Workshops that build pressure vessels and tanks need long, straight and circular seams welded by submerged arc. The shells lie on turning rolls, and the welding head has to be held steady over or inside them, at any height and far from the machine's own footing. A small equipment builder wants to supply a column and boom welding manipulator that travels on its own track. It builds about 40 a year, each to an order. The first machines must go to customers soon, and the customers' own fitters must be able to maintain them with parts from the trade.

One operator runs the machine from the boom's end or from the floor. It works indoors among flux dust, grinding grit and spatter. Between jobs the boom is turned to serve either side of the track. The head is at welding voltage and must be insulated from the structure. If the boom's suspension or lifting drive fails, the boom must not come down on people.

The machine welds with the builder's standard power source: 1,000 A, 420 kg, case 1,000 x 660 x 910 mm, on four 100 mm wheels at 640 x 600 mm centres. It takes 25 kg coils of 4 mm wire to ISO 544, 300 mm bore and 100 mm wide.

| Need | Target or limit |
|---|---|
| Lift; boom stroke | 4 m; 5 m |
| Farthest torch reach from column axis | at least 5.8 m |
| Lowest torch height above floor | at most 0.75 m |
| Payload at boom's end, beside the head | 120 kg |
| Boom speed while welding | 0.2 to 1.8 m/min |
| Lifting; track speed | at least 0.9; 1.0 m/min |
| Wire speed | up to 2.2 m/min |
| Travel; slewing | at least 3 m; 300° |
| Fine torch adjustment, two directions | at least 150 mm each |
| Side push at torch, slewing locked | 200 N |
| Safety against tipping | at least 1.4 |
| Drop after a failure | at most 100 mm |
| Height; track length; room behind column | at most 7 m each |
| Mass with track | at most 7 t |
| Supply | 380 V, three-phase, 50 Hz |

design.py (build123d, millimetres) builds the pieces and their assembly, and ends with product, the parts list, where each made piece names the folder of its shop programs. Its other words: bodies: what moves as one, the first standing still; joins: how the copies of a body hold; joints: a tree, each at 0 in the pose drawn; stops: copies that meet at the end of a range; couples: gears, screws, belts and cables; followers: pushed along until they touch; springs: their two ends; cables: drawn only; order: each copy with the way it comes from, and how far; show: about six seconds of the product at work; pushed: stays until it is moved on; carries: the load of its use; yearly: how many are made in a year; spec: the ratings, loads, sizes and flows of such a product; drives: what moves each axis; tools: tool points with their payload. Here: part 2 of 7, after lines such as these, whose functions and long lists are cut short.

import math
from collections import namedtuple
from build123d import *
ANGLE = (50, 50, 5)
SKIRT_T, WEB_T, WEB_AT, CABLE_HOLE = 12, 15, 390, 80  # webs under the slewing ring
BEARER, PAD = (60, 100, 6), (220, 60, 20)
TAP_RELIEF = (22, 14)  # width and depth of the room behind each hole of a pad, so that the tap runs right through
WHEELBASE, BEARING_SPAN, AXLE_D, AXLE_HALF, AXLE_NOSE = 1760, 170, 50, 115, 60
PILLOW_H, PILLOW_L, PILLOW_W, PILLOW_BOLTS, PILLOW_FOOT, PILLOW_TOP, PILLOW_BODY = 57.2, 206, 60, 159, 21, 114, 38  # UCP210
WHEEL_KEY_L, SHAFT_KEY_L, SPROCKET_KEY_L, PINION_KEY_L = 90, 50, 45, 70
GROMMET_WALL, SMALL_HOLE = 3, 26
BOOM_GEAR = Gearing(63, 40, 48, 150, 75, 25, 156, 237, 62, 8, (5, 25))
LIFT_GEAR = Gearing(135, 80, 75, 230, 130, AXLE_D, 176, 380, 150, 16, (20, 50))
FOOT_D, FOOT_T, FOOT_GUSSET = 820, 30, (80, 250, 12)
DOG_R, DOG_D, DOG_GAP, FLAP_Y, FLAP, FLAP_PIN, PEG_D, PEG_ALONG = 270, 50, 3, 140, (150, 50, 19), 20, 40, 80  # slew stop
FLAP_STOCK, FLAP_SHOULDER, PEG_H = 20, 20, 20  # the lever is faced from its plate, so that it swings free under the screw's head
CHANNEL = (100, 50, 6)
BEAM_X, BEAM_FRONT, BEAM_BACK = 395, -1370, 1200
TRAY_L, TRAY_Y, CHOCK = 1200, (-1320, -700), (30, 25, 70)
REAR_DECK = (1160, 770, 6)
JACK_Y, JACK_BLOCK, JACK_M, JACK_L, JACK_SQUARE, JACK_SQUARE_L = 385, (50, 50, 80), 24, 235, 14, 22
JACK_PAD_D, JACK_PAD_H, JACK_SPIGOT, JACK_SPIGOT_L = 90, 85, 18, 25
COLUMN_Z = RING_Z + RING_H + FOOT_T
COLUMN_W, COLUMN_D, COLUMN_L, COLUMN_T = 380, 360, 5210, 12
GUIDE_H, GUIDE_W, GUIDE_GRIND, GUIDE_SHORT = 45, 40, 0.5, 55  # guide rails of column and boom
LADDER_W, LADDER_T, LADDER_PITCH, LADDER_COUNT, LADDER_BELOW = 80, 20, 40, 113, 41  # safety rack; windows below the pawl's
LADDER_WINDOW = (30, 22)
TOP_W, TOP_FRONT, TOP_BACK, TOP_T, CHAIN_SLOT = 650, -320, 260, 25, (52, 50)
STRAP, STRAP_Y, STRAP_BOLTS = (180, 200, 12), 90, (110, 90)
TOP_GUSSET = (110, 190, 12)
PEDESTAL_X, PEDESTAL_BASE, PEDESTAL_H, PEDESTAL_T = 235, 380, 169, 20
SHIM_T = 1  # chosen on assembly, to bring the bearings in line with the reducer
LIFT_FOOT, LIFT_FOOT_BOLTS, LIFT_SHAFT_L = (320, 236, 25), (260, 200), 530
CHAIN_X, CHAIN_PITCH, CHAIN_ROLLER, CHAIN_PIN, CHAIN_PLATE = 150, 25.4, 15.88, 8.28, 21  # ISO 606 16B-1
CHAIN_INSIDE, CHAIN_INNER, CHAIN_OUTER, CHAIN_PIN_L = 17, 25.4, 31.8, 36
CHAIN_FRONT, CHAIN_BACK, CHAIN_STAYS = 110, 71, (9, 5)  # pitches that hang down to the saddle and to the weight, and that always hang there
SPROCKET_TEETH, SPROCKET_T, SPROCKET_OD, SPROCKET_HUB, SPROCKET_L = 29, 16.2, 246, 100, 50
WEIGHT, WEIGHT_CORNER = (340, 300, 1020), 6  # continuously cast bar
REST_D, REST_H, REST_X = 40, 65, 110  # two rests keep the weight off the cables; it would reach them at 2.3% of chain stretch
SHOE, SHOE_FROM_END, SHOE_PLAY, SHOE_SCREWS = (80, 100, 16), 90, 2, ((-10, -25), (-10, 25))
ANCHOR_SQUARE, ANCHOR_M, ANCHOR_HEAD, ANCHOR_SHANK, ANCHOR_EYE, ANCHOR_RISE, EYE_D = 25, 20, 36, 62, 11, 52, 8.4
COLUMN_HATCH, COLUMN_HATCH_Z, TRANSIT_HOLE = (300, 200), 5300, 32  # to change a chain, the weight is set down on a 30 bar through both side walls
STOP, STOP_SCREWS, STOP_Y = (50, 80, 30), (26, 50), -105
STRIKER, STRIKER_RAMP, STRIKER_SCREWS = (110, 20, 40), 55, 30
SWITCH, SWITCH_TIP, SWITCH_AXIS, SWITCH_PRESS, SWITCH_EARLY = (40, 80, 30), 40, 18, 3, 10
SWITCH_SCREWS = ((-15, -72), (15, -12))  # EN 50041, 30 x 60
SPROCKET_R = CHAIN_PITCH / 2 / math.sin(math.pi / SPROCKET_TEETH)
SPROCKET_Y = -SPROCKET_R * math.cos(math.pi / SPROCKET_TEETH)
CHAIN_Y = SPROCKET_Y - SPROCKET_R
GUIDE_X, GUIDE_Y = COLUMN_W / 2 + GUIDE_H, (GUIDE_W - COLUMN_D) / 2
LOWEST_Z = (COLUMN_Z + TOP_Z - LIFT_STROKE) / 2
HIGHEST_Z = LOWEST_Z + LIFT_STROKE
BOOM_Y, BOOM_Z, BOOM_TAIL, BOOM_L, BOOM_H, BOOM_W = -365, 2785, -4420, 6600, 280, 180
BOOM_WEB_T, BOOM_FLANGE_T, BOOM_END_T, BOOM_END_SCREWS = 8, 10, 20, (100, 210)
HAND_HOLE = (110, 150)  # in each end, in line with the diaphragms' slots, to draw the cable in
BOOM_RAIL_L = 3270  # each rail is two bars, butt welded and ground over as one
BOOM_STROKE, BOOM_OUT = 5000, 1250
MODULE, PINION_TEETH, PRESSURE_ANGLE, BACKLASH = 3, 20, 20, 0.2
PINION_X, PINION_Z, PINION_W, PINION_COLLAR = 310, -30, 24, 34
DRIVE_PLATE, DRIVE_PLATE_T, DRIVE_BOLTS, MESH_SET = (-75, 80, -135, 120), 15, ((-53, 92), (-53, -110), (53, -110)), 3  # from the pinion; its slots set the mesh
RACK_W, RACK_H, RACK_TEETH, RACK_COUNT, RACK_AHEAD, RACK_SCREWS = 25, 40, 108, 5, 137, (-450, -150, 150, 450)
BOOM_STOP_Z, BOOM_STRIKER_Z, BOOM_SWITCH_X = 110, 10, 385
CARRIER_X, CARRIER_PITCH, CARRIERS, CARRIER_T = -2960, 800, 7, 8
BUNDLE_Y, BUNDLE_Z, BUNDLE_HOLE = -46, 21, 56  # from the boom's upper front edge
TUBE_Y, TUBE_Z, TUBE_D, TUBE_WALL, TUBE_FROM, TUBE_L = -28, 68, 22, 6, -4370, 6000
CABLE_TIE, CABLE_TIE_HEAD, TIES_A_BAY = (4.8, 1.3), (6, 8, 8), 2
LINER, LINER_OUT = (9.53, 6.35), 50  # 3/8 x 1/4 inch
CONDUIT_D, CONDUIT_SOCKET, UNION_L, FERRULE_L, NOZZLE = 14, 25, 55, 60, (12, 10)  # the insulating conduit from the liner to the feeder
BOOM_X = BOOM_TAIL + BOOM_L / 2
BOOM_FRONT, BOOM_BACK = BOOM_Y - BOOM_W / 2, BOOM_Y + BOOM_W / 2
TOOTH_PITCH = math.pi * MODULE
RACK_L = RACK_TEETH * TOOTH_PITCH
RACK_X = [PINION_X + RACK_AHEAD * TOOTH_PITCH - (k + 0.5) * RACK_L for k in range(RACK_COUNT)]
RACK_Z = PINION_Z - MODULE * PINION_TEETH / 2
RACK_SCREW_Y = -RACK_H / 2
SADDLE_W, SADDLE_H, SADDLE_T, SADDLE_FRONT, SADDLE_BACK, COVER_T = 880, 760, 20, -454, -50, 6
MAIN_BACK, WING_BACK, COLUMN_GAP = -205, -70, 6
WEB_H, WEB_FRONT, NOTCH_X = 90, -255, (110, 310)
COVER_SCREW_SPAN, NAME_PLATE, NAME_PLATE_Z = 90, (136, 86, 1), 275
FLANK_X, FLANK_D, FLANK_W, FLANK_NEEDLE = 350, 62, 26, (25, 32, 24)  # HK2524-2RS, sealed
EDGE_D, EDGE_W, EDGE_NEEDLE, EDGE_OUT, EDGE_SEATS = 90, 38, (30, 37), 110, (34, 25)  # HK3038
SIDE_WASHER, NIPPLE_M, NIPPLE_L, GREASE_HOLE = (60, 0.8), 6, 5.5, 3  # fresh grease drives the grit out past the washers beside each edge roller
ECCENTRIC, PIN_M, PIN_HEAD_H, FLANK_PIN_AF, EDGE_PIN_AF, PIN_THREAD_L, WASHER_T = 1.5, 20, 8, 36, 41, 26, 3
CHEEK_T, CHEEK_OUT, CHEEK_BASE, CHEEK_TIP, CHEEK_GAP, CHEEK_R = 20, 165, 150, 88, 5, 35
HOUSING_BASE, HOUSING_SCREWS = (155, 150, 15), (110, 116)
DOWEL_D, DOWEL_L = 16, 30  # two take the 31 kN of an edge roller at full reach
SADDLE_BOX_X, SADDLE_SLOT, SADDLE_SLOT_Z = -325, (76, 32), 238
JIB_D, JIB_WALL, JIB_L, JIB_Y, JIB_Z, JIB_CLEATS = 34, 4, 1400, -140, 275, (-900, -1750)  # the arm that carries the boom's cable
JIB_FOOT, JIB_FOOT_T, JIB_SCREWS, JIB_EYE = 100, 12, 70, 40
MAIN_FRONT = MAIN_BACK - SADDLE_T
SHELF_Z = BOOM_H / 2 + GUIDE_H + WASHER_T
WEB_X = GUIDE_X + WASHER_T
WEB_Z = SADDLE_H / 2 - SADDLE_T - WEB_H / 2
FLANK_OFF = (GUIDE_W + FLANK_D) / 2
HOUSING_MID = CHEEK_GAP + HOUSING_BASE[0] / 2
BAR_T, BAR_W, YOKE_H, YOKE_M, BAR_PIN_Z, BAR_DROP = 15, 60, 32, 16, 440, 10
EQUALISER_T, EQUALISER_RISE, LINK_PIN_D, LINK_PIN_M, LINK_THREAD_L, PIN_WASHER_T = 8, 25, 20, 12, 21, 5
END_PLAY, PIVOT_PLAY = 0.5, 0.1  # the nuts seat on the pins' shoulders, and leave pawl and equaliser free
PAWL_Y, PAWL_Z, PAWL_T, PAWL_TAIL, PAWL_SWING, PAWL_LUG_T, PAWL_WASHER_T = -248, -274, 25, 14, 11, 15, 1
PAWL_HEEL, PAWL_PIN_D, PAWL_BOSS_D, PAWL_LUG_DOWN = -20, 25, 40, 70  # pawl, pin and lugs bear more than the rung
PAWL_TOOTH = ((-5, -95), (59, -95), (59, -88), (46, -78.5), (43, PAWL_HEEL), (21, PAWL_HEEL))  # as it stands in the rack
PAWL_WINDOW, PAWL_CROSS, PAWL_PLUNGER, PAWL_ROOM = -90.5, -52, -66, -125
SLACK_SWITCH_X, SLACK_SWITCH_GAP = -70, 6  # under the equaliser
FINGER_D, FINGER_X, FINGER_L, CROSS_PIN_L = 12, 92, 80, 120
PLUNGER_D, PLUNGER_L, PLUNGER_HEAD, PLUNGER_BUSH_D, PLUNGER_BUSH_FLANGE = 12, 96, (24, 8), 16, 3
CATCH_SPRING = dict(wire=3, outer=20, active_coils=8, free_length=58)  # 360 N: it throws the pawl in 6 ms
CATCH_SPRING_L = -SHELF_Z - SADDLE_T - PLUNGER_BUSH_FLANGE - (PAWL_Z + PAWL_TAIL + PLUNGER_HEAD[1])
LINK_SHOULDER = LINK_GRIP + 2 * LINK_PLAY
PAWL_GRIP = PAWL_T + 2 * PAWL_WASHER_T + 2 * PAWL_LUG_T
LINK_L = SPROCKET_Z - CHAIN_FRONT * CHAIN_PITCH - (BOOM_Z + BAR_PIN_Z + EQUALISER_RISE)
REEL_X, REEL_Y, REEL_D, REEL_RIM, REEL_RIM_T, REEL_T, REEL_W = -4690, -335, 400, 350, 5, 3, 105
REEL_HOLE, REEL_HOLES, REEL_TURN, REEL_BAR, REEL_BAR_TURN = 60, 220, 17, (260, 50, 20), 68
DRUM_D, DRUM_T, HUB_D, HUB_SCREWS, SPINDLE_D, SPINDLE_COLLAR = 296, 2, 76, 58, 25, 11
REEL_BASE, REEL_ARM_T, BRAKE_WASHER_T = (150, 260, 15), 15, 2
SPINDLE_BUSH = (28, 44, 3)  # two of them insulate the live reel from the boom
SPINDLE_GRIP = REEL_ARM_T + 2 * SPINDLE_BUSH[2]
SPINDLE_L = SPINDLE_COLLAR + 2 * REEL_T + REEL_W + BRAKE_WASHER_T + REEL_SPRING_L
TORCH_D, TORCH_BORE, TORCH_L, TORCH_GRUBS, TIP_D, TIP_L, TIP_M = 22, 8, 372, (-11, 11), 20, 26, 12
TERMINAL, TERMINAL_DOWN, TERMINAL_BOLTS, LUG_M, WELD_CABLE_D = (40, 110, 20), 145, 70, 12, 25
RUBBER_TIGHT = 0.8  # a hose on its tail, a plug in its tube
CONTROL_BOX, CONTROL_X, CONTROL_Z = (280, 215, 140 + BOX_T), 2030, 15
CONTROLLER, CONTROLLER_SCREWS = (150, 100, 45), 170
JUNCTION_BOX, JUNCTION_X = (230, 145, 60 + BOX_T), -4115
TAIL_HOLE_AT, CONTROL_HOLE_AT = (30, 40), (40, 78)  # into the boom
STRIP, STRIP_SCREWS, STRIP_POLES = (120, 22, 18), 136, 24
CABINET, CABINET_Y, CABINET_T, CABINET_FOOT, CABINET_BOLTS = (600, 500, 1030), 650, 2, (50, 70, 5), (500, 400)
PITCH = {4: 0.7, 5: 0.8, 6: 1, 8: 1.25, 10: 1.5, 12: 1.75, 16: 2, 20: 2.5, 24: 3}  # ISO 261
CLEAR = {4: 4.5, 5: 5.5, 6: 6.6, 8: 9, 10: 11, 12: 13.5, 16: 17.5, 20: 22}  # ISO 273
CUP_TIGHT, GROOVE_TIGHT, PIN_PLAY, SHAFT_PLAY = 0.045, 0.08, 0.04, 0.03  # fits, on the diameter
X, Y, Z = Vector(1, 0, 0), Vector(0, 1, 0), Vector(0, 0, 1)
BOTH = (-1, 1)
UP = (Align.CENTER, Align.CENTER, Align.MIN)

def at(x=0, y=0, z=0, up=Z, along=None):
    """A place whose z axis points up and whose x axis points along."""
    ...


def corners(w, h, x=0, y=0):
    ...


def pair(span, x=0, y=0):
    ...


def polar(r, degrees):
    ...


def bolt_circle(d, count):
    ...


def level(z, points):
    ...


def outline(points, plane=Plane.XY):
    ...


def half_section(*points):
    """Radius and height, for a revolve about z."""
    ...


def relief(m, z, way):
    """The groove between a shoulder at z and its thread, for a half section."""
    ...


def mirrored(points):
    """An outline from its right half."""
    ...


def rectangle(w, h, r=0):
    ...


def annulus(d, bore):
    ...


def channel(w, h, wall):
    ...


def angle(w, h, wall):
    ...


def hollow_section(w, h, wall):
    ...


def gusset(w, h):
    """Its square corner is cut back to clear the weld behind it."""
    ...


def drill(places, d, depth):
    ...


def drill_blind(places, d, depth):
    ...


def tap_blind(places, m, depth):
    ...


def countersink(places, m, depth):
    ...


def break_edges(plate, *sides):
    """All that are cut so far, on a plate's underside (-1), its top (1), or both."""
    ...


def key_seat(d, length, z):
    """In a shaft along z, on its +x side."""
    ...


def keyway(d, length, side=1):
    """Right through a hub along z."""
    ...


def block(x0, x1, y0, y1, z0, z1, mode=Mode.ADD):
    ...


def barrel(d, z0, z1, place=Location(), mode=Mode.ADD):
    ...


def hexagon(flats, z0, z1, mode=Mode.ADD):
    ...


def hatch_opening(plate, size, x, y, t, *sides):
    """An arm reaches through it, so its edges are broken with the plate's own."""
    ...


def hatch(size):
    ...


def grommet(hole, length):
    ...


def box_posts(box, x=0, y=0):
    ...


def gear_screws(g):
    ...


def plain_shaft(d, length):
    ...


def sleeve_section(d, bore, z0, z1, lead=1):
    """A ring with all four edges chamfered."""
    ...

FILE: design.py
def make_weight_rest():
    with BuildPart() as rest:
        barrel(REST_D, 0, REST_H)
    return rest.part


def make_slew_stop_peg():
    with BuildPart() as peg:
        barrel(PEG_D, 0, PEG_H)
    return peg.part


def make_slew_stop_lever():
    """The dog pushes it aside against a peg, so that the column makes one full turn and no more."""
    length, width, thick = FLAP
    with BuildPart() as lever:
        block(-width / 2, width / 2, -width / 2, length, 0, thick)
        fillet(lever.edges().filter_by(Axis.Z), 15)
        drill([Pos(0, 0, thick)], FLAP_PIN + 0.1, thick)
    return lever.part


def shoulder_screw(d, length, m, thread, head):
    with BuildPart() as screw:
        barrel(m, -thread, 0)
        barrel(d - 0.05, 0, length + 0.2)
        barrel(1.5 * d, length + 0.2, length + head)
        hexagon(d / 2, length + head / 2, length + head, Mode.SUBTRACT)
    return screw.part


def make_slew_stop_screw():
    return shoulder_screw(FLAP_PIN, FLAP_SHOULDER, 16, 27, 14)


def make_foot_gusset():
    with BuildPart() as rib:
        extrude(gusset(*FOOT_GUSSET[:2]), amount=FOOT_GUSSET[2] / 2, both=True)
    return rib.part


def make_platform_beam():
    with BuildPart() as beam:
        extrude(channel(*CHANNEL), amount=(BEAM_BACK - BEAM_FRONT) / 2, both=True)
    return beam.part


def make_wheel_tray():
    with BuildPart() as tray:
        extrude(channel(*CHANNEL), amount=TRAY_L / 2, both=True)
    return tray.part


def make_tray_bar():
    with BuildPart() as bar:
        extrude(angle(*ANGLE), amount=(TRAY_Y[1] - TRAY_Y[0] - CHANNEL[0]) / 2, both=True)
    return bar.part


def make_chock():
    with BuildPart() as chock:
        Box(*CHOCK)
    return chock.part


def make_rear_deck():
    with BuildPart() as deck:
        extrude(rectangle(*REAR_DECK[:2], 15), amount=REAR_DECK[2])
        break_edges(deck, *BOTH)
    return deck.part


def make_cabinet_foot():
    with BuildPart() as foot:
        extrude(hollow_section(*CABINET_FOOT), amount=CABINET[1] / 2, both=True)
        drill([at(0, CABINET_FOOT[1] / 2, s * CABINET_BOLTS[1] / 2, Y) for s in BOTH], CLEAR[8], CABINET_FOOT[2])
    return foot.part


def make_foot_plug():
    w, h, wall = CABINET_FOOT
    with BuildPart() as plug:
        extrude(rectangle(w, h, 2 * wall), amount=4)
        extrude(hollow_section(w - 2 * wall + RUBBER_TIGHT, h - 2 * wall + RUBBER_TIGHT, wall / 2 + RUBBER_TIGHT / 4), amount=-14)
    return plug.part


def make_jack_block():
    with BuildPart() as nut:
        Box(*JACK_BLOCK, align=UP)
        drill([Pos(0, 0, JACK_BLOCK[2])], JACK_M, JACK_BLOCK[2])
    return nut.part


def make_jack_screw():
    r, spigot, neck, top = JACK_M / 2, JACK_SPIGOT / 2 + 0.02, 9, JACK_L - JACK_SQUARE_L  # the spigot is 0.04 tight in the pad
    with BuildPart() as screw:
        revolve(half_section((0, -JACK_SPIGOT_L), (spigot - 1, -JACK_SPIGOT_L), (spigot, 2 - JACK_SPIGOT_L), (spigot, 0), (r - 1.5, 0), (r, 1.5),
                             (r, top - 2), (r - 2, top), (neck, top), (neck, JACK_L - 1), (neck - 1, JACK_L), (0, JACK_L)), Axis.Z)
        with BuildSketch(Plane.XY.offset(top + 1)):  # square for the spanner
            Circle(r)
            Rectangle(JACK_SQUARE, JACK_SQUARE, mode=Mode.SUBTRACT)
        extrude(amount=JACK_SQUARE_L, mode=Mode.SUBTRACT)
    return screw.part


def make_jack_pad():
    r, bore = JACK_PAD_D / 2, JACK_SPIGOT / 2
    with BuildPart() as pad:
        revolve(half_section((bore, 0), (r - 1, 0), (r, 1), (r, 12), (20, 32), (20, JACK_PAD_H - 1), (19, JACK_PAD_H), (bore + 0.5, JACK_PAD_H), (bore, JACK_PAD_H - 0.5)), Axis.Z)
    return pad.part


# ================================================================ Column
COLUMN_MID = COLUMN_Z + COLUMN_L / 2
LIFT_STOP_Z = (LOWEST_Z - (SADDLE_H + STOP[1]) / 2, HIGHEST_Z + (SADDLE_H + STOP[1]) / 2)
LIFT_SWITCH_Z = (LOWEST_Z + WEB_Z + SWITCH_EARLY, HIGHEST_Z + WEB_Z - SWITCH_EARLY)
LIFT_SWITCH_Y = SADDLE_BACK - SWITCH_PRESS + SWITCH_TIP
COLUMN_CABLE_Z = COLUMN_Z + 45
TRANSIT_AT = Pos(0, COLUMN_HATCH_Z - ANCHOR_RISE - WEIGHT[2] - TRANSIT_HOLE / 2 - COLUMN_MID, COLUMN_T)
CLEAT_Z = range(1000, 5600, 900)  # cable cleats on the column's back


def make_column_front():
    with BuildPart() as plate:
        extrude(rectangle(COLUMN_W, COLUMN_L), amount=COLUMN_T)
    return plate.part


def make_column_back():
    with BuildPart() as plate:
        extrude(rectangle(COLUMN_W, COLUMN_L), amount=COLUMN_T)
        hatch_opening(plate, COLUMN_HATCH, 0, COLUMN_HATCH_Z - COLUMN_MID, COLUMN_T, -1)
        drill([Pos(0, COLUMN_CABLE_Z - COLUMN_MID, COLUMN_T)], CABLE_HOLE / 2, COLUMN_T)
    return plate.part


def make_column_hatch():
    return hatch(COLUMN_HATCH)


def make_column_grommet():
    return grommet(CABLE_HOLE / 2, COLUMN_T)


def column_side(switches):
    stops = [p for z in LIFT_STOP_Z for p in corners(*STOP_SCREWS, STOP_Y, z - COLUMN_MID)]
    with BuildPart() as plate:
        extrude(rectangle(COLUMN_D - 2 * COLUMN_T, COLUMN_L), amount=COLUMN_T)
        drill(level(COLUMN_T, stops), 8, COLUMN_T)
        drill([TRANSIT_AT], TRANSIT_HOLE, COLUMN_T)
        drill(level(COLUMN_T, corners(*STRAP_BOLTS, STRAP_Y, (COLUMN_L - STRAP[1]) / 2)), 12, COLUMN_T)
        for z in switches:
            drill(level(COLUMN_T, [(LIFT_SWITCH_Y - v, z - COLUMN_MID - u) for u, v in SWITCH_SCREWS]), 5, COLUMN_T)
    return plate.part


def make_column_left():
    return column_side(LIFT_SWITCH_Z)


def make_column_right():
    return column_side(())


def make_column_rail():
    with BuildPart() as rail:
        Box(GUIDE_H, GUIDE_W, COLUMN_L - 2 * GUIDE_SHORT)
    return rail.part


def make_safety_rack():
    with BuildPart() as rack:
        with BuildSketch():
            Rectangle(LADDER_W, (LADDER_COUNT + 1) * LADDER_PITCH)
            with GridLocations(0, LADDER_PITCH, 1, LADDER_COUNT):
                Rectangle(*LADDER_WINDOW, mode=Mode.SUBTRACT)
        extrude(amount=LADDER_T)
    return rack.part


def make_cable_cleat():
    with BuildPart() as cleat:
        with BuildSketch():
            Rectangle(90, 40, align=(Align.CENTER, Align.MIN))
            with Locations((0, 20)):
                SlotOverall(74, 24, mode=Mode.SUBTRACT)
        extrude(amount=CARRIER_T)
    return cleat.part


def make_stop_block():
    with BuildPart() as stop:
        Box(*STOP, align=UP)
        drill(level(STOP[2], corners(*STOP_SCREWS)), CLEAR[8], STOP[2])
    return stop.part


def make_striker():
    length, height, width = STRIKER
    with BuildPart() as striker:
        extrude(outline(mirrored([(length / 2, 0), (length / 2 - height * math.tan(math.radians(STRIKER_RAMP)), height)])), amount=width)
        drill(level(width, pair(STRIKER_SCREWS, y=height / 2)), 8, width)  # wide for M6: it is set 1 either way to its switch
    return striker.part


def make_limit_switch():
    with BuildPart() as switch:
        block(-SWITCH[0] / 2, SWITCH[0] / 2, -SWITCH[1], 0, 0, SWITCH[2])
        fillet(switch.edges().filter_by(Axis.Z), 4)
        barrel(20, -SWITCH[1] - 12, 16, at(0, 0, SWITCH_AXIS, Y))  # gland and plunger guide
        barrel(10.1, -12, 16, at(0, 0, SWITCH_AXIS, Y), Mode.SUBTRACT)
        barrel(14.2, -2 * SWITCH_PRESS, 3, at(0, 0, SWITCH_AXIS, Y), Mode.SUBTRACT)
        drill(level(SWITCH[2], SWITCH_SCREWS), CLEAR[5], SWITCH[2])
    return switch.part


def make_switch_plunger():
    with BuildPart() as plunger:
        barrel(10, -4, SWITCH_TIP - 9, at(0, 0, SWITCH_AXIS, Y))
        barrel(14, 0, 3, at(0, 0, SWITCH_AXIS, Y))
        barrel(16, SWITCH_AXIS - 6, SWITCH_AXIS + 6, Pos(0, SWITCH_TIP - 8))  # roller
    return plunger.part


# ================================================================ Lift drive, chains and counterweight
def make_top_plate():
    with BuildPart() as plate:
        with BuildSketch():
            with Locations((0, (TOP_FRONT + TOP_BACK) / 2)):
                RectangleRounded(TOP_W, TOP_BACK - TOP_FRONT, 10)
            with Locations(*pair(2 * CHAIN_X), *pair(2 * CHAIN_X, y=CHAIN_Y)):
                RectangleRounded(*CHAIN_SLOT, 13, mode=Mode.SUBTRACT)
        extrude(amount=TOP_T)
        break_edges(plate, *BOTH)
        drill(level(TOP_T, corners(*LIFT_FOOT_BOLTS[::-1], 0, SPROCKET_Y)), LIFT_GEAR.screw, TOP_T)
    return plate.part


def make_top_strap():
    with BuildPart() as strap:
        extrude(rectangle(*STRAP[:2]), amount=STRAP[2])
        drill(level(STRAP[2], corners(*STRAP_BOLTS)), CLEAR[12], STRAP[2])
    return strap.part


def make_top_gusset():
    with BuildPart() as rib:
        extrude(gusset(*TOP_GUSSET[:2]), amount=TOP_GUSSET[2] / 2, both=True)
    return rib.part


def make_pedestal():
    with BuildPart() as pedestal:
        with BuildSketch() as sketch:
            Polygon(*mirrored([(PEDESTAL_BASE / 2, 0), (PAD[0] / 2, PEDESTAL_H)]), align=None)
            Polygon(*mirrored([(PEDESTAL_BASE / 2 - 70, 35), (PAD[0] / 2 - 35, PEDESTAL_H - 45)]), align=None, mode=Mode.SUBTRACT)
            fillet(sketch.vertices().filter_by_position(Axis.Y, 1, PEDESTAL_H - 1), 15)
            with Locations(*pair(PILLOW_BOLTS, y=PEDESTAL_H)):
                Rectangle(*TAP_RELIEF, align=(Align.CENTER, Align.MAX), mode=Mode.SUBTRACT)
        extrude(amount=PEDESTAL_T / 2, both=True)
    return pedestal.part


def make_bearing_shim():
    with BuildPart() as shim:
        extrude(rectangle(PILLOW_L, PILLOW_W, 18), amount=SHIM_T)
        drill(level(SHIM_T, pair(PILLOW_BOLTS)), CLEAR[16], SHIM_T)
    return shim.part


SPROCKET_KEY_X = CHAIN_X + (SPROCKET_L - SPROCKET_T) / 2
SPROCKET_SCREW_Z = SPROCKET_L / 2


def make_sprocket_shaft():
    with BuildPart() as shaft:
        revolve(plain_shaft(AXLE_D, LIFT_SHAFT_L), Axis.Z)
        key_seat(AXLE_D, WHEEL_KEY_L, 0)
        for s in BOTH:
            key_seat(AXLE_D, SPROCKET_KEY_L, s * SPROCKET_KEY_X)
    return shaft.part


def make_sprocket():
    """A tooth gap and the keyway point along +x."""
    seat = 0.51 * CHAIN_ROLLER
    foot = polar(seat, 115)
    with BuildPart() as sprocket:
        with BuildSketch():
            Circle(SPROCKET_OD / 2)
            with PolarLocations(SPROCKET_R, SPROCKET_TEETH):
                Circle(seat, mode=Mode.SUBTRACT)
                Polygon((foot[0], -foot[1]), (foot[0] + 10, -foot[1] - 4.7), (foot[0] + 10, foot[1] + 4.7), foot, align=None, mode=Mode.SUBTRACT)
        extrude(amount=SPROCKET_T / 2, both=True)
        barrel(SPROCKET_HUB, 0, SPROCKET_L - SPROCKET_T / 2)
        barrel(AXLE_D, -SPROCKET_L, SPROCKET_L, mode=Mode.SUBTRACT)
        keyway(AXLE_D, SPROCKET_L)
        drill([at(-SPROCKET_HUB / 2, 0, SPROCKET_SCREW_Z, -X)], 10, SPROCKET_HUB / 2)
    return sprocket.part


def chain_link(inside, outside, pin_d, pin_l, bore=0):
    with BuildPart() as link:
        with BuildSketch(Plane.XY.offset(inside / 2), Plane.XY.offset(-outside / 2)):
            with Locations(*pair(CHAIN_PITCH)):
                Circle(CHAIN_PLATE / 2)
            Rectangle(CHAIN_PITCH, 0.75 * CHAIN_PLATE)
        extrude(amount=(outside - inside) / 2)
        with Locations(*pair(CHAIN_PITCH)):
            Cylinder(pin_d / 2, pin_l)
            if bore:
                Cylinder(bore / 2, outside, mode=Mode.SUBTRACT)
    return link.part


def make_chain_end():
    """A connecting link."""
    return chain_link(CHAIN_INNER + 0.2, CHAIN_OUTER, CHAIN_PIN, CHAIN_PIN_L)


def make_chain():
    pins = [(-SPROCKET_R, -k * CHAIN_PITCH) for k in range(CHAIN_STAYS[0], 0, -1)]
    pins += [polar(SPROCKET_R, 180 - k * 360 / SPROCKET_TEETH) for k in range(SPROCKET_TEETH // 2 + 1)]
    pins += [(-SPROCKET_Y, (-0.5 - k) * CHAIN_PITCH) for k in range(CHAIN_STAYS[1] + 1)]
    links = (chain_link(CHAIN_INSIDE, CHAIN_INNER, CHAIN_ROLLER, CHAIN_INSIDE, EYE_D), make_chain_end())
    places = [at(*((Vector(a) + Vector(b)) / 2), along=Vector(b) - Vector(a)) for a, b in zip(pins, pins[1:])]
    return Compound([place * links[k % 2].solid() for k, place in enumerate(places)])


SHOE_X, SHOE_Z = (COLUMN_W - SHOE[0]) / 2 - COLUMN_T - SHOE_PLAY, WEIGHT[2] / 2 - SHOE_FROM_END
SHOE_PLACES = [at(i * SHOE_X, j * WEIGHT[1] / 2, k * SHOE_Z, j * Y, i * X) for j in BOTH for i in BOTH for k in BOTH]


def make_counterweight():
    with BuildPart() as weight:
        extrude(rectangle(*WEIGHT[:2], WEIGHT_CORNER), amount=WEIGHT[2] / 2, both=True)
        tap_blind(level(WEIGHT[2] / 2, pair(2 * CHAIN_X)), ANCHOR_M, 45)
        tap_blind([place * Pos(u, v) for place in SHOE_PLACES for u, v in SHOE_SCREWS], 8, 20)
    return weight.part


def make_weight_shoe():
    with BuildPart() as shoe:
        extrude(rectangle(*SHOE[:2], 8), amount=SHOE[2])
        countersink(level(SHOE[2], SHOE_SCREWS), 8, SHOE[2])
    return shoe.part


def make_chain_anchor():
    """The chain's pin lies along x through the origin."""
    r, neck = ANCHOR_M / 2, ANCHOR_EYE - ANCHOR_HEAD
    with BuildPart() as anchor:
        revolve(half_section((0, neck), (0, neck - ANCHOR_SHANK), (r - 2, neck - ANCHOR_SHANK), (r, neck - ANCHOR_SHANK + 2), (r, neck)), Axis.Z)
        with Locations((0, 0, neck)):
            Box(ANCHOR_SQUARE, ANCHOR_SQUARE, ANCHOR_HEAD, align=UP)
        drill([at(ANCHOR_SQUARE / 2, 0, 0, X)], EYE_D, ANCHOR_SQUARE)
    return anchor.part


# ================================================================ Saddle
INNER_W, INNER_H = SADDLE_W - 2 * SADDLE_T, SADDLE_H - 2 * SADDLE_T
BOOM_GUIDE_Z = BOOM_H / 2 + GUIDE_H
BOOM_SWITCH_Z = BOOM_STRIKER_Z + STRIKER[1] - SWITCH_PRESS + SWITCH_TIP
SLACK_SWITCH_Z = SADDLE_H / 2 + BAR_DROP - SLACK_SWITCH_GAP - SWITCH_TIP
DOWEL_AT = [(0, s * HOUSING_SCREWS[1] / 2) for s in BOTH]
COVER_H = SADDLE_H / 2 - SHELF_Z
COVER_Z = SHELF_Z + COVER_H / 2
COVER_SCREWS = corners(SADDLE_W - SADDLE_T, COVER_SCREW_SPAN)  # clear of the wire tube, so the covers come off with the boom in place


def make_saddle_plate():
    slot = PAWL_T / 2 + PAWL_WASHER_T
    with BuildPart() as plate:
        extrude(rectangle(INNER_W, INNER_H), amount=SADDLE_T)
        for i, j in corners(2, 2):  # room for the flank rollers
            block(i * NOTCH_X[0], i * NOTCH_X[1], j * (INNER_H / 2 - WEB_H), j * INNER_H, 0, SADDLE_T, Mode.SUBTRACT)
        block(-slot, slot, PAWL_Z + PAWL_HEEL, -INNER_H, 0, SADDLE_T, Mode.SUBTRACT)  # the pawl's heel bears on the end of this slot
        drill([Pos(PINION_X, PINION_Z, SADDLE_T)], MODULE * (PINION_TEETH + 2) + 2 * MESH_SET + 4, SADDLE_T)
        with BuildSketch():  # cable ways
            with Locations(*pair(2 * SADDLE_BOX_X, y=SADDLE_SLOT_Z)):
                SlotOverall(*SADDLE_SLOT)
        extrude(amount=SADDLE_T, mode=Mode.SUBTRACT)
        drill(level(SADDLE_T, [(PINION_X + u, PINION_Z + v) for u, v in DRIVE_BOLTS]), 16, SADDLE_T)
        drill(level(SADDLE_T, [(SLACK_SWITCH_X + u, SLACK_SWITCH_Z + v) for u, v in SWITCH_SCREWS]), 5, SADDLE_T)
        drill(level(SADDLE_T, [(s * BOOM_SWITCH_X - u, BOOM_SWITCH_Z - v) for s in BOTH for u, v in SWITCH_SCREWS]), 5, SADDLE_T)
        drill(level(SADDLE_T, [(SADDLE_BOX_X + v, u) for u, v in box_posts(JUNCTION_BOX) + pair(STRIP_SCREWS)]), 5, SADDLE_T)
    return plate.part


def make_drive_plate():
    """Carries the boom's gear motor, and slides up and down to bring its pinion into mesh."""
    with BuildPart() as plate:
        block(*DRIVE_PLATE, 0, DRIVE_PLATE_T)
        fillet(plate.edges().filter_by(Axis.Z), 10)
        with BuildSketch():
            Circle(BOOM_GEAR.bore)
            with Locations(*DRIVE_BOLTS):
                SlotCenterToCenter(2 * MESH_SET, CLEAR[16], rotation=90)
        extrude(amount=DRIVE_PLATE_T, mode=Mode.SUBTRACT)
        drill(level(DRIVE_PLATE_T, [(v, u) for u, v in gear_screws(BOOM_GEAR)]), BOOM_GEAR.screw, DRIVE_PLATE_T)
    return plate.part


def make_saddle_side():
    with BuildPart() as side:
        block(SADDLE_FRONT, SADDLE_BACK, -INNER_H / 2, INNER_H / 2, 0, SADDLE_T)
        block(SADDLE_FRONT, BOOM_BACK + 7, -SHELF_Z, SHELF_Z, 0, SADDLE_T, Mode.SUBTRACT)  # way for the boom
        block(SADDLE_FRONT, MAIN_FRONT - 3, RACK_Z - RACK_H - 5, BOOM_STRIKER_Z + STRIKER[1] + 10, 0, SADDLE_T, Mode.SUBTRACT)  # for rack and strikers
        break_edges(side, *BOTH)
        for s in BOTH:
            drill(level(SADDLE_T, corners(*HOUSING_SCREWS[::-1], BOOM_Y, s * (BOOM_GUIDE_Z + HOUSING_MID))), 12, SADDLE_T)
            drill(level(SADDLE_T, [(BOOM_Y + y, s * (BOOM_GUIDE_Z + HOUSING_MID)) for _, y in DOWEL_AT]), DOWEL_D, SADDLE_T)
        drill(level(SADDLE_T, corners(JIB_SCREWS, JIB_SCREWS, JIB_Y, JIB_Z)), 8, SADDLE_T)
        tap_blind([at(SADDLE_FRONT, s * z, SADDLE_T / 2, -X) for s in BOTH for z, _ in pair(COVER_SCREW_SPAN, COVER_Z)], 6, 13)
    return side.part

def make_saddle_cap():
    """Top and bottom of the saddle; its wings reach behind the column's rails and meet the stop blocks."""
    column, fork, rail = COLUMN_W / 2 + COLUMN_GAP, BAR_W / 2 + 2, GUIDE_Y + GUIDE_W / 2 + COLUMN_GAP
    with BuildPart() as cap:
        extrude(outline(mirrored([(SADDLE_W / 2, SADDLE_FRONT), (SADDLE_W / 2, SADDLE_BACK), (WEB_X, SADDLE_BACK), (WEB_X, WING_BACK), (column, WING_BACK),
                                  (column, rail), (WEB_X, rail), (WEB_X, MAIN_BACK), (fork, MAIN_BACK), (fork, CHAIN_Y - BAR_T / 2 - 0.5)])), amount=SADDLE_T)
        block(-PAWL_T / 2 - 3, PAWL_T / 2 + 3, PAWL_Y + PAWL_ROOM, MAIN_BACK, 0, SADDLE_T, Mode.SUBTRACT)  # the pawl's tooth comes in along this slot
        break_edges(cap, *BOTH)
        drill([Pos(SLACK_SWITCH_X, MAIN_FRONT - SWITCH_AXIS, SADDLE_T)], SMALL_HOLE, SADDLE_T)
        for s in BOTH:
            drill(level(SADDLE_T, corners(*HOUSING_SCREWS, s * (GUIDE_X + HOUSING_MID), GUIDE_Y)), 12, SADDLE_T)
            drill(level(SADDLE_T, [(s * (GUIDE_X + HOUSING_MID), GUIDE_Y + y) for _, y in DOWEL_AT]), DOWEL_D, SADDLE_T)
    return cap.part


def make_saddle_shelf():
    """Carries the boom's flank rollers, and guides the draw bar."""
    with BuildPart() as shelf:
        block(-INNER_W / 2, INNER_W / 2, SADDLE_FRONT, MAIN_FRONT, 0, SADDLE_T)
        block(-BAR_W / 2 - 0.3, BAR_W / 2 + 0.3, CHAIN_Y - BAR_T / 2 - 0.3, MAIN_FRONT, 0, SADDLE_T, Mode.SUBTRACT)
        drill(level(SADDLE_T, corners(2 * FLANK_X, 2 * FLANK_OFF, 0, BOOM_Y)), PIN_M, SADDLE_T)
        drill([Pos(0, PAWL_Y + PAWL_PLUNGER, SADDLE_T)], PLUNGER_BUSH_D, SADDLE_T)
        drill(level(SADDLE_T, pair(2 * BOOM_SWITCH_X, y=MAIN_FRONT - SWITCH_AXIS)), 14, SADDLE_T)  # switch cables
    return shelf.part


def make_saddle_web():
    """Carries the column's flank rollers."""
    with BuildPart() as web:
        block(WEB_FRONT, SADDLE_BACK, -WEB_H / 2, WEB_H / 2, 0, SADDLE_T)
        drill(level(SADDLE_T, pair(2 * FLANK_OFF, GUIDE_Y)), PIN_M, SADDLE_T)
        drill(level(SADDLE_T, [(SADDLE_BACK - STRIKER[1] / 2, s * STRIKER_SCREWS / 2) for s in BOTH]), 6, SADDLE_T)
    return web.part


def make_saddle_cover():
    with BuildPart() as cover:
        extrude(rectangle(SADDLE_W, COVER_H, 3), amount=COVER_T)
        break_edges(cover, *BOTH)
        countersink(level(COVER_T, COVER_SCREWS), 6, COVER_T)
    return cover.part


def make_name_plate():
    with BuildPart() as plate:
        extrude(rectangle(*NAME_PLATE[:2], 4), amount=NAME_PLATE[2])
    return plate.part


def grooved_pin(d, length, grooved):
    with BuildPart() as pin:
        barrel(d, 0, length)
        chamfer(pin.edges().filter_by(GeomType.CIRCLE), 1)
        barrel(d + GROOVE_TIGHT, 2, grooved - 2)
    return pin.part


def make_housing_dowel():
    return grooved_pin(DOWEL_D, DOWEL_L, DOWEL_L)


def make_housing_base():
    with BuildPart() as base:
        extrude(rectangle(*HOUSING_BASE[:2], 8), amount=HOUSING_BASE[2])
        drill(level(HOUSING_BASE[2], corners(*HOUSING_SCREWS)), CLEAR[12], HOUSING_BASE[2])
        drill(level(HOUSING_BASE[2], DOWEL_AT), DOWEL_D, HOUSING_BASE[2])
    return base.part


def cheek(seat):
    """x runs along the rail, away from the saddle; y away from the rail's edge."""
    with BuildPart() as part:
        with BuildSketch() as sketch:
            Polygon((HOUSING_BASE[2], CHEEK_GAP), (CHEEK_OUT, CHEEK_GAP), (CHEEK_OUT, CHEEK_TIP), (HOUSING_BASE[2], CHEEK_BASE), align=None)
            fillet(sketch.vertices().group_by(Axis.X)[-1], CHEEK_R)
        extrude(amount=CHEEK_T / 2, both=True)
        drill([Pos(EDGE_OUT, EDGE_D / 2, CHEEK_T / 2)], seat, CHEEK_T)
    return part.part


def make_front_cheek():
    return cheek(EDGE_SEATS[0])


def make_rear_cheek():
    return cheek(EDGE_SEATS[1])


def make_edge_roller():
    with BuildPart() as roller:
        revolve(sleeve_section(EDGE_D, EDGE_NEEDLE[1] - CUP_TIGHT, -EDGE_W / 2, EDGE_W / 2), Axis.Z)
    return roller.part


def make_flank_roller():
    with BuildPart() as roller:
        revolve(sleeve_section(FLANK_D, FLANK_NEEDLE[1] - CUP_TIGHT, -FLANK_W / 2, FLANK_W / 2), Axis.Z)
    return roller.part


def plain_ring(d, bore, length):
    with BuildPart() as ring:
        extrude(annulus(d, bore), amount=length)
    return ring.part


def make_edge_needle_bearing():
    return plain_ring(EDGE_NEEDLE[1], EDGE_NEEDLE[0], EDGE_W)


def make_flank_needle_bearing():
    return plain_ring(FLANK_NEEDLE[1], FLANK_NEEDLE[0], FLANK_NEEDLE[2])


def make_side_washer():
    return plain_ring(SIDE_WASHER[0], EDGE_NEEDLE[0] + 0.3, SIDE_WASHER[1])


def make_grease_nipple():
    with BuildPart() as nipple:
        revolve(half_section((0, -NIPPLE_L), (NIPPLE_M / 2, -NIPPLE_L), (NIPPLE_M / 2, 3), (2.2, 4.5), (3.25, 6), (2, 8), (0, 8)), Axis.Z)
        hexagon(7, 0, 3)
    return nipple.part


FLANK_JOURNAL = FLANK_W + 0.6
HEAD_CLEAR = 1  # the nuts clamp the journal's shoulder to the rear cheek, and do not draw the fork shut
EDGE_PIN_STEPS = [HEAD_CLEAR + z for z in (CHEEK_T, CHEEK_T + GUIDE_W, 2 * CHEEK_T + GUIDE_W - 6, 2 * CHEEK_T + GUIDE_W + PIN_THREAD_L)]
FLANK_PIN_L = FLANK_JOURNAL + WASHER_T + SADDLE_T + PIN_THREAD_L - 2
NIPPLE_AT = at(0, 0, -PIN_HEAD_H, -Z)


def thread_end(m, z0, z1):
    return half_section((0, z0), (m / 2, z0), (m / 2, z1 - 0.1 * m), (0.4 * m, z1), (0, z1))


def make_edge_pin():
    """Its journal stands off the two seats; turning the head sets the roller on the rail."""
    seat, journal, far, end = EDGE_PIN_STEPS
    with BuildPart() as pin:
        hexagon(EDGE_PIN_AF, -PIN_HEAD_H, 0)
        barrel(EDGE_SEATS[0] - PIN_PLAY, 0, seat)
        barrel(EDGE_NEEDLE[0] - SHAFT_PLAY, seat, journal, Pos(ECCENTRIC, 0))
        barrel(EDGE_SEATS[1] - PIN_PLAY, journal, far)
        revolve(thread_end(PIN_M, far, end), Axis.Z)
        drill_blind([NIPPLE_AT], NIPPLE_M - PITCH[NIPPLE_M], PIN_HEAD_H + (seat + journal) / 2 + GREASE_HOLE)
        drill([NIPPLE_AT], NIPPLE_M, NIPPLE_L + 2.5)
        drill([at(ECCENTRIC + EDGE_NEEDLE[0] / 2, 0, (seat + journal) / 2, X)], GREASE_HOLE, ECCENTRIC + EDGE_NEEDLE[0] / 2)  # on the unloaded side
    return pin.part


def make_flank_pin():
    """Its shank stands off head and journal."""
    with BuildPart() as pin:
        revolve(thread_end(PIN_M, FLANK_JOURNAL, FLANK_PIN_L), Axis.Z)
        barrel(FLANK_NEEDLE[0] - SHAFT_PLAY, 0, FLANK_JOURNAL, Pos(ECCENTRIC, 0))
        with BuildSketch():
            with Locations((ECCENTRIC, 0)):
                RegularPolygon(FLANK_PIN_AF / 2, 6, major_radius=False)
        extrude(amount=-PIN_HEAD_H)
    return pin.part


# ================================================================ Equaliser and fall catch
FINGER_Z, YOKE_TOP = PAWL_Z - FINGER_D, -SHELF_Z - SADDLE_T
YOKE_SCREWS = pair(BAR_W / 2, y=YOKE_TOP - YOKE_H / 2)


def make_draw_bar():
    with BuildPart() as bar:
        with BuildSketch() as sketch:
            Polygon(*mirrored([(BAR_W / 2, YOKE_TOP - YOKE_H), (BAR_W / 2, BAR_PIN_Z + BAR_W / 2)]), align=None)
            fillet(sketch.vertices().group_by(Axis.Y)[-1], 20)
        extrude(amount=BAR_T / 2, both=True)
        drill([Pos(0, BAR_PIN_Z, BAR_T / 2)], LINK_PIN_D, BAR_T)
        drill(level(BAR_T / 2, YOKE_SCREWS), YOKE_M, BAR_T)
    return bar.part


def make_draw_yoke():
    """Carries the saddle by the lower shelf; its leg holds the finger."""
    inner, outer, low, foot = FINGER_X - YOKE_H / 2, FINGER_X + YOKE_H / 2, YOKE_TOP - YOKE_H, FINGER_Z - YOKE_H / 2
    with BuildPart() as yoke:
        with BuildSketch() as sketch:
            Polygon((-outer, low), (inner, low), (inner, foot), (outer, foot), (outer, YOKE_TOP), (-outer, YOKE_TOP), align=None)
            fillet(sketch.vertices(), 8)
        extrude(amount=BAR_T)
        drill(level(BAR_T, YOKE_SCREWS), CLEAR[YOKE_M], BAR_T)
        drill([Pos(FINGER_X, FINGER_Z, BAR_T)], FINGER_D, BAR_T)
    return yoke.part


def make_finger():
    return grooved_pin(FINGER_D, FINGER_L, FINGER_L / 2)


def make_cross_pin():
    return grooved_pin(FINGER_D, CROSS_PIN_L, CROSS_PIN_L / 2)


EQUALISER_PINS = [(0, 0), *pair(2 * CHAIN_X, y=EQUALISER_RISE)]


def make_equaliser():
    """It lands on the saddle when the chains go slack. If one parts, it tips 3.5 degrees onto its end, and the draw bar carries 26 kN."""
    foot, end = SADDLE_H / 2 + BAR_DROP - BAR_PIN_Z, CHAIN_X + 28
    with BuildPart() as plate:
        with BuildSketch() as sketch:
            Polygon(*mirrored([(end, foot), (end, 2 * EQUALISER_RISE)]), align=None)
            fillet(sketch.vertices(), 15)
        extrude(amount=EQUALISER_T)
        drill(level(EQUALISER_T, EQUALISER_PINS), LINK_PIN_D, EQUALISER_T)
    return plate.part


def make_chain_shackle():
    with BuildPart() as shackle:
        with BuildSketch() as sketch:
            Polygon(*mirrored([(24, -24), (24, 18), (ANCHOR_SQUARE / 2, 38), (ANCHOR_SQUARE / 2, LINK_L + ANCHOR_EYE)]), align=None)
            fillet(sketch.vertices().group_by(Axis.Y)[0], 20)
        extrude(amount=BAR_T / 2, both=True)
        drill([Pos(0, 0, BAR_T / 2)], LINK_PIN_D, BAR_T)
        drill([at(ANCHOR_SQUARE / 2, LINK_L, 0, X)], EYE_D, ANCHOR_SQUARE)
    return shackle.part


def shoulder_pin(d, grip, m, thread, head=6):
    r, end = (d - PIVOT_PLAY) / 2, grip + thread
    with BuildPart() as pin:
        revolve(half_section((0, -head), (0.75 * d - 1, -head), (0.75 * d, 1 - head), (0.75 * d, 0), (r, 0), (r, grip - 0.5), (r - 0.5, grip),
                             (m / 2, grip), (m / 2, end - 0.1 * m), (0.4 * m, end), (0, end)), Axis.Z)
    return pin.part


def make_pin_washer():
    return plain_ring(32, LINK_PIN_M + 0.5, PIN_WASHER_T)


def make_link_pin():
    return shoulder_pin(LINK_PIN_D, LINK_SHOULDER, LINK_PIN_M, LINK_THREAD_L)


def make_pawl_pin():
    return shoulder_pin(PAWL_PIN_D, PAWL_GRIP + END_PLAY, LINK_PIN_M, LINK_THREAD_L)


def make_pawl():
    """x points to the column. The tooth lies under the pivot, so that the load drives it in until its heel bears on the saddle."""
    tail, tooth = PAWL_PLUNGER - 14, [tuple(Vector(p).rotate(Axis.Z, -PAWL_SWING))[:2] for p in PAWL_TOOTH]
    with BuildPart() as pawl:
        with BuildSketch():
            Circle(PAWL_BOSS_D / 2)
            Polygon((tail, PAWL_TAIL), (tail, -PAWL_TAIL), (-16, -PAWL_TAIL), *tooth, (19, 0), (0, PAWL_TAIL), align=None)
        extrude(amount=PAWL_T / 2, both=True)
        drill([Pos(0, 0, PAWL_T / 2)], PAWL_PIN_D, PAWL_T)
        drill([Pos(PAWL_CROSS, 0, PAWL_T / 2)], FINGER_D, PAWL_T)
    return pawl.part


def make_pawl_lug():
    reach = MAIN_FRONT - PAWL_Y
    with BuildPart() as lug:
        with BuildSketch() as sketch:
            Polygon((-reach, -reach), (reach, -PAWL_LUG_DOWN), (reach, reach), (-reach, reach), align=None)
            fillet(sketch.vertices().group_by(Axis.X)[0], 18)
        extrude(amount=PAWL_LUG_T / 2, both=True)
        drill([Pos(0, 0, PAWL_LUG_T / 2)], PAWL_PIN_D, PAWL_LUG_T)
    return lug.part


def make_pawl_washer():
    return plain_ring(36, PAWL_PIN_D + 0.1, PAWL_WASHER_T - 0.2)


def make_catch_plunger():
    r, (head, high) = (PLUNGER_D - 0.06) / 2, PLUNGER_HEAD
    with BuildPart() as plunger:
        revolve(half_section((0, 0), (head / 2 - 3, 0), (head / 2, 3), (head / 2, high), (r, high), (r, PLUNGER_L - 1), (r - 1, PLUNGER_L), (0, PLUNGER_L)), Axis.Z)
    return plunger.part


def flanged_bush(bore, d, length, flange_d, flange):
    b, r = bore / 2, d / 2
    with BuildPart() as bush:
        revolve(half_section((b, -flange), (flange_d / 2, -flange), (flange_d / 2, 0), (r, 0), (r, length - 1), (r - 0.5, length), (b, length)), Axis.Z)
    return bush.part


def make_plunger_bush():
    return flanged_bush(PLUNGER_D, PLUNGER_BUSH_D + 0.04, SADDLE_T, PLUNGER_HEAD[0], PLUNGER_BUSH_FLANGE)


def coil_spring(spring, length):
    return plain_ring(spring["outer"], spring["outer"] - 2 * spring["wire"], length)


def make_catch_spring():
    return coil_spring(CATCH_SPRING, CATCH_SPRING_L)


# ================================================================ Boom
BOOM_PLATE_L = BOOM_L - 2 * BOOM_END_T
BOOM_RANGE = (-BOOM_OUT, BOOM_STROKE - BOOM_OUT)
BOOM_STOP_X = [s * (SADDLE_W + STOP[1]) / 2 - end for s, end in zip((1, -1), BOOM_RANGE)]
BOOM_STRIKER_X = [s * (BOOM_SWITCH_X - SWITCH_EARLY) - end for s, end in zip((1, -1), BOOM_RANGE)]
BOOM_CABLE_HOLES = [(JUNCTION_X + TAIL_HOLE_AT[0], TAIL_HOLE_AT[1]), (CONTROL_X + CONTROL_HOLE_AT[0], CONTROL_Z + CONTROL_HOLE_AT[1])]


def make_boom_front():
    screws = box_posts(CONTROL_BOX, CONTROL_X, CONTROL_Z) + pair(CONTROLLER_SCREWS, CONTROL_X, CONTROL_Z) + box_posts(JUNCTION_BOX, JUNCTION_X) + pair(STRIP_SCREWS, JUNCTION_X)
    with BuildPart() as plate:
        extrude(rectangle(BOOM_PLATE_L, BOOM_H), amount=BOOM_WEB_T)
        break_edges(plate, 1)
        drill(level(BOOM_WEB_T, [(x - BOOM_X, z) for x, z in screws]), 5, BOOM_WEB_T)
        drill(level(BOOM_WEB_T, [(x - BOOM_X, z) for x, z in BOOM_CABLE_HOLES]), SMALL_HOLE, BOOM_WEB_T)
    return plate.part


def make_boom_back():
    with BuildPart() as plate:
        extrude(rectangle(BOOM_PLATE_L, BOOM_H), amount=BOOM_WEB_T)
        break_edges(plate, -1)
        drill(level(BOOM_WEB_T, [(x + u - BOOM_X, RACK_Z + RACK_SCREW_Y) for x in RACK_X for u in RACK_SCREWS]), 8, BOOM_WEB_T)
        for stop, striker in zip(BOOM_STOP_X, BOOM_STRIKER_X):
            drill(level(BOOM_WEB_T, corners(*STOP_SCREWS[::-1], stop - BOOM_X, BOOM_STOP_Z)), 8, BOOM_WEB_T)
            drill(level(BOOM_WEB_T, pair(STRIKER_SCREWS, striker - BOOM_X, BOOM_STRIKER_Z + STRIKER[1] / 2)), 6, BOOM_WEB_T)
    return plate.part


def make_boom_flange():
    with BuildPart() as plate:
        extrude(rectangle(BOOM_PLATE_L, BOOM_W - 2 * BOOM_WEB_T), amount=BOOM_FLANGE_T)
    return plate.part


def make_diaphragm():
    with BuildPart() as plate:
        with BuildSketch() as sketch:
            Rectangle(BOOM_W - 2 * BOOM_WEB_T, BOOM_H - 2 * BOOM_FLANGE_T)
            chamfer(sketch.vertices(), 12)
            SlotOverall(150, 70, rotation=90, mode=Mode.SUBTRACT)
        extrude(amount=BOOM_WEB_T)
    return plate.part


def make_boom_end():
    with BuildPart() as plate:
        extrude(rectangle(BOOM_W, BOOM_H), amount=BOOM_END_T)
        drill(level(BOOM_END_T, corners(*BOOM_END_SCREWS)), 16, BOOM_END_T)
        extrude(rectangle(*HAND_HOLE, 30), amount=BOOM_END_T, mode=Mode.SUBTRACT)
    return plate.part


def make_boom_rail():
    with BuildPart() as rail:
        Box(GUIDE_H, GUIDE_W, BOOM_RAIL_L)
    return rail.part


def make_rack():
    """Its pitch line is the x axis; each end lies in the middle of a gap."""
    slope, half = math.tan(math.radians(PRESSURE_ANGLE)), TOOTH_PITCH / 4 + BACKLASH / 2
    with BuildPart() as rack:
        with BuildSketch():
            with Locations((0, MODULE - RACK_H / 2)):
                Rectangle(RACK_L - 0.4, RACK_H)
            with GridLocations(TOOTH_PITCH, 0, RACK_TEETH + 1, 1):
                Polygon(*mirrored([(half - 1.25 * MODULE * slope, -1.25 * MODULE), (half + MODULE * slope, MODULE)]), align=None, mode=Mode.SUBTRACT)
        extrude(amount=RACK_W)
        countersink(level(RACK_W, [(x, RACK_SCREW_Y) for x in RACK_SCREWS]), 8, RACK_W)
    return rack.part


PINION_SHOULDER = MAIN_BACK + DRIVE_PLATE_T - 3 - (BOOM_BACK + RACK_W - PINION_W)
PINION_L = PINION_SHOULDER + 2 * BOOM_GEAR.half + 5
PINION_KEY_Z = PINION_SHOULDER + BOOM_GEAR.half + 3


def pinion_blank():
    tip, r = MODULE * (PINION_TEETH / 2 + 1), BOOM_GEAR.bore / 2
    with BuildPart() as blank:
        revolve(half_section((0, 0), (tip - 1, 0), (tip, 1), (tip, PINION_W), (PINION_COLLAR / 2, PINION_W), (PINION_COLLAR / 2, PINION_SHOULDER),
                             (r, PINION_SHOULDER), (r, PINION_L - 1), (r - 1, PINION_L), (0, PINION_L)), Axis.Z)
    return blank.part


def make_pinion():
    """Cut on its shaft. A tooth and the key point along +x."""
    pitch, pressure = MODULE * PINION_TEETH / 2, math.radians(PRESSURE_ANGLE)
    base, root, tip = pitch * math.cos(pressure), pitch - 1.25 * MODULE, pitch + MODULE + 0.3

    def flank(r, side):
        roll = math.acos(min(base / r, 1))
        return polar(r, side * math.degrees((TOOTH_PITCH / 4 + BACKLASH / 2) / pitch + math.tan(roll) - roll - math.tan(pressure) + pressure))

    with BuildPart() as pinion:
        add(pinion_blank())
        with BuildSketch(mode=Mode.PRIVATE) as gap:
            with BuildLine():
                for side in BOTH:
                    Line(flank(root, side), flank(base, side))
                    Spline(*(flank(base + (tip - base) * k / 5, side) for k in range(6)))
                ThreePointArc(flank(root, -1), (root, 0), flank(root, 1))
                ThreePointArc(flank(tip, -1), (tip + 1, 0), flank(tip, 1))
            make_face()
        with BuildSketch():
            with PolarLocations(0, PINION_TEETH, 180 / PINION_TEETH):
                add(gap.sketch)
        extrude(amount=PINION_W, mode=Mode.SUBTRACT)
        key_seat(BOOM_GEAR.bore, PINION_KEY_L, PINION_KEY_Z)
        tap_blind([Pos(0, 0, PINION_L)], 8, 20)
    return pinion.part


def make_pinion_washer():
    return plain_ring(40, CLEAR[8], 5)


def make_cable_carrier():
    """The origin is the boom's upper front edge. It holds the cable bundle and the wire tube clear of the saddle."""
    front, top = BUNDLE_Y - BUNDLE_HOLE / 2 - 6, TUBE_Z + TUBE_D / 2
    with BuildPart() as carrier:
        with BuildSketch():
            Polygon((0, -45), (0, 10), (-11, 25), (-11, top), (TUBE_Y - 18, top), (front, top - 20), (front, BUNDLE_Z - BUNDLE_HOLE / 2 - 6), (-12, -45), align=None)
            with Locations((BUNDLE_Y, BUNDLE_Z)):
                RectangleRounded(BUNDLE_HOLE, BUNDLE_HOLE, 10, mode=Mode.SUBTRACT)
            with Locations((TUBE_Y, TUBE_Z + TUBE_D / 2)):
                SlotCenterToCenter(TUBE_D, TUBE_D + 0.2, rotation=90, mode=Mode.SUBTRACT)
        extrude(amount=CARRIER_T)
    return carrier.part


def make_carrier_grommet():
    with BuildPart() as strip:
        extrude(rectangle(BUNDLE_HOLE + RUBBER_TIGHT, BUNDLE_HOLE + RUBBER_TIGHT, 10 + RUBBER_TIGHT / 2), amount=-CARRIER_T)
        extrude(rectangle(BUNDLE_HOLE + 6, BUNDLE_HOLE + 6, 13), amount=2)
        extrude(rectangle(BUNDLE_HOLE - 4, BUNDLE_HOLE - 4, 8), amount=CARRIER_T, both=True, mode=Mode.SUBTRACT)
    return strip.part


def make_cable_tie():
    """The origin is the boom's upper front edge. It hangs the cable bundle from the wire tube."""
    (wide, thick), r = CABLE_TIE, WELD_CABLE_D / 2 + 0.2
    with BuildSketch() as centres:
        Polygon(*pair(2 * r, BUNDLE_Y, BUNDLE_Z - r), (TUBE_Y, TUBE_Z + TUBE_D / 2 - r), align=None)
    with BuildPart() as strap:
        with BuildSketch():
            offset(centres.sketch, r + thick)
            offset(centres.sketch, r, mode=Mode.SUBTRACT)
        extrude(amount=wide / 2, both=True)
        with Locations((BUNDLE_Y - 2 * r - (CABLE_TIE_HEAD[0] + thick) / 2, BUNDLE_Z - r)):
            Box(*CABLE_TIE_HEAD)
    return strap.part


def make_small_grommet():
    return grommet(SMALL_HOLE, CARRIER_T)


def make_wire_liner():
    """The wire is at welding voltage: this keeps it off the earthed boom."""
    return plain_ring(*LINER, TUBE_L + 2 * LINER_OUT)


def make_liner_clip():
    """Crimped on at each end of the wire tube, so that the wire cannot drag the liner along."""
    return plain_ring(LINER[0] + 3.2, LINER[0], 8)


def make_conduit_union():
    """Liner and conduit are pushed into it, and its toothed rings grip them."""
    with BuildPart() as union:
        revolve(sleeve_section(TORCH_D, LINER[1], -CONDUIT_SOCKET, UNION_L - CONDUIT_SOCKET), Axis.Z)
        drill([at(0, 0, -CONDUIT_SOCKET, -Z)], LINER[0] - GROOVE_TIGHT, CONDUIT_SOCKET)
        drill([Pos(0, 0, UNION_L - CONDUIT_SOCKET)], CONDUIT_D + 0.2, CONDUIT_SOCKET)
    return union.part


def make_wire_tube():
    return plain_ring(TUBE_D, TUBE_D - 2 * TUBE_WALL, TUBE_L)


def make_cable_arm():
    return plain_ring(JIB_D, JIB_D - 2 * JIB_WALL, JIB_L)


def make_arm_plug():
    with BuildPart() as plug:
        barrel(JIB_D - 2 * JIB_WALL + RUBBER_TIGHT, -12, 0)
        barrel(JIB_D, 0, 4)
    return plug.part


def make_cable_eye():
    with BuildPart() as eye:
        with BuildSketch():
            with Locations((0, JIB_EYE / 2)):
                SlotCenterToCenter(JIB_EYE, JIB_D + 20, rotation=90)
        extrude(amount=CARRIER_T)
        drill([Pos(0, 0, CARRIER_T)], JIB_D + 0.3, CARRIER_T)
        drill([Pos(0, JIB_EYE, CARRIER_T)], SMALL_HOLE, CARRIER_T)
    return eye.part


def make_cable_arm_foot():
    with BuildPart() as foot:
        extrude(rectangle(JIB_FOOT, JIB_FOOT, 10), amount=JIB_FOOT_T)
        drill(level(JIB_FOOT_T, corners(JIB_SCREWS, JIB_SCREWS)), CLEAR[8], JIB_FOOT_T)
    return foot.part


# ================================================================ Wire reel
def make_reel_base():
    with BuildPart() as base:
        extrude(rectangle(*REEL_BASE[:2], 10), amount=REEL_BASE[2])
        drill(level(REEL_BASE[2], corners(*BOOM_END_SCREWS)), CLEAR[16], REEL_BASE[2])
    return base.part


def make_reel_arm():
    root = BOOM_TAIL - REEL_BASE[2] - REEL_X
    with BuildPart() as arm:
        with BuildSketch() as sketch:
            Polygon((-40, -40), (root, -75), (root, 75), (-40, 40), align=None)
            fillet(sketch.vertices().group_by(Axis.X)[0], 30)
        extrude(amount=REEL_ARM_T)
        drill([Pos(0, 0, REEL_ARM_T)], SPINDLE_BUSH[0], REEL_ARM_T)
    return arm.part


def make_spindle_bush():
    return flanged_bush(20.2, SPINDLE_BUSH[0] - 0.2, REEL_ARM_T // 2, *SPINDLE_BUSH[1:])


def make_reel_spindle():
    r, back, end = (SPINDLE_D - 0.08) / 2, -SPINDLE_GRIP - 30, SPINDLE_L + REEL_BAR[2] + 4
    with BuildPart() as spindle:
        revolve(half_section((0, back), (8, back), (10, back + 2), (10, 0), (20, 0), (20, SPINDLE_COLLAR), (r, SPINDLE_COLLAR), (r, SPINDLE_L - 1),
                             (r - 1, SPINDLE_L), *relief(16, SPINDLE_L, 1), (8, end - 1.5), (6.5, end), (0, end)), Axis.Z)
    return spindle.part


def make_reel_hub():
    with BuildPart() as hub:
        revolve(sleeve_section(HUB_D, SPINDLE_D, 0, REEL_W), Axis.Z)
        tap_blind([at(x, y, z, way) for x, y in bolt_circle(HUB_SCREWS, 3) for z, way in ((0, -Z), (REEL_W, Z))], 5, 12)
    return hub.part


def make_reel_cheek():
    with BuildPart() as disc:
        with BuildSketch():
            Circle(REEL_D / 2)
            with PolarLocations(REEL_HOLES / 2, 4):
                Circle(REEL_HOLE / 2, mode=Mode.SUBTRACT)
        extrude(amount=REEL_T)
        break_edges(disc, *BOTH)
        drill([Pos(0, 0, REEL_T)], SPINDLE_D + 1, REEL_T)
        drill(level(REEL_T, bolt_circle(HUB_SCREWS, 3)), CLEAR[5], REEL_T)
    return disc.part


def make_reel_rim():
    with BuildPart() as rim:
        extrude(annulus(REEL_D, REEL_RIM), amount=REEL_RIM_T)
        break_edges(rim, *BOTH)
    return rim.part


def make_reel_drum():
    return plain_ring(DRUM_D, DRUM_D - 2 * DRUM_T, REEL_W)
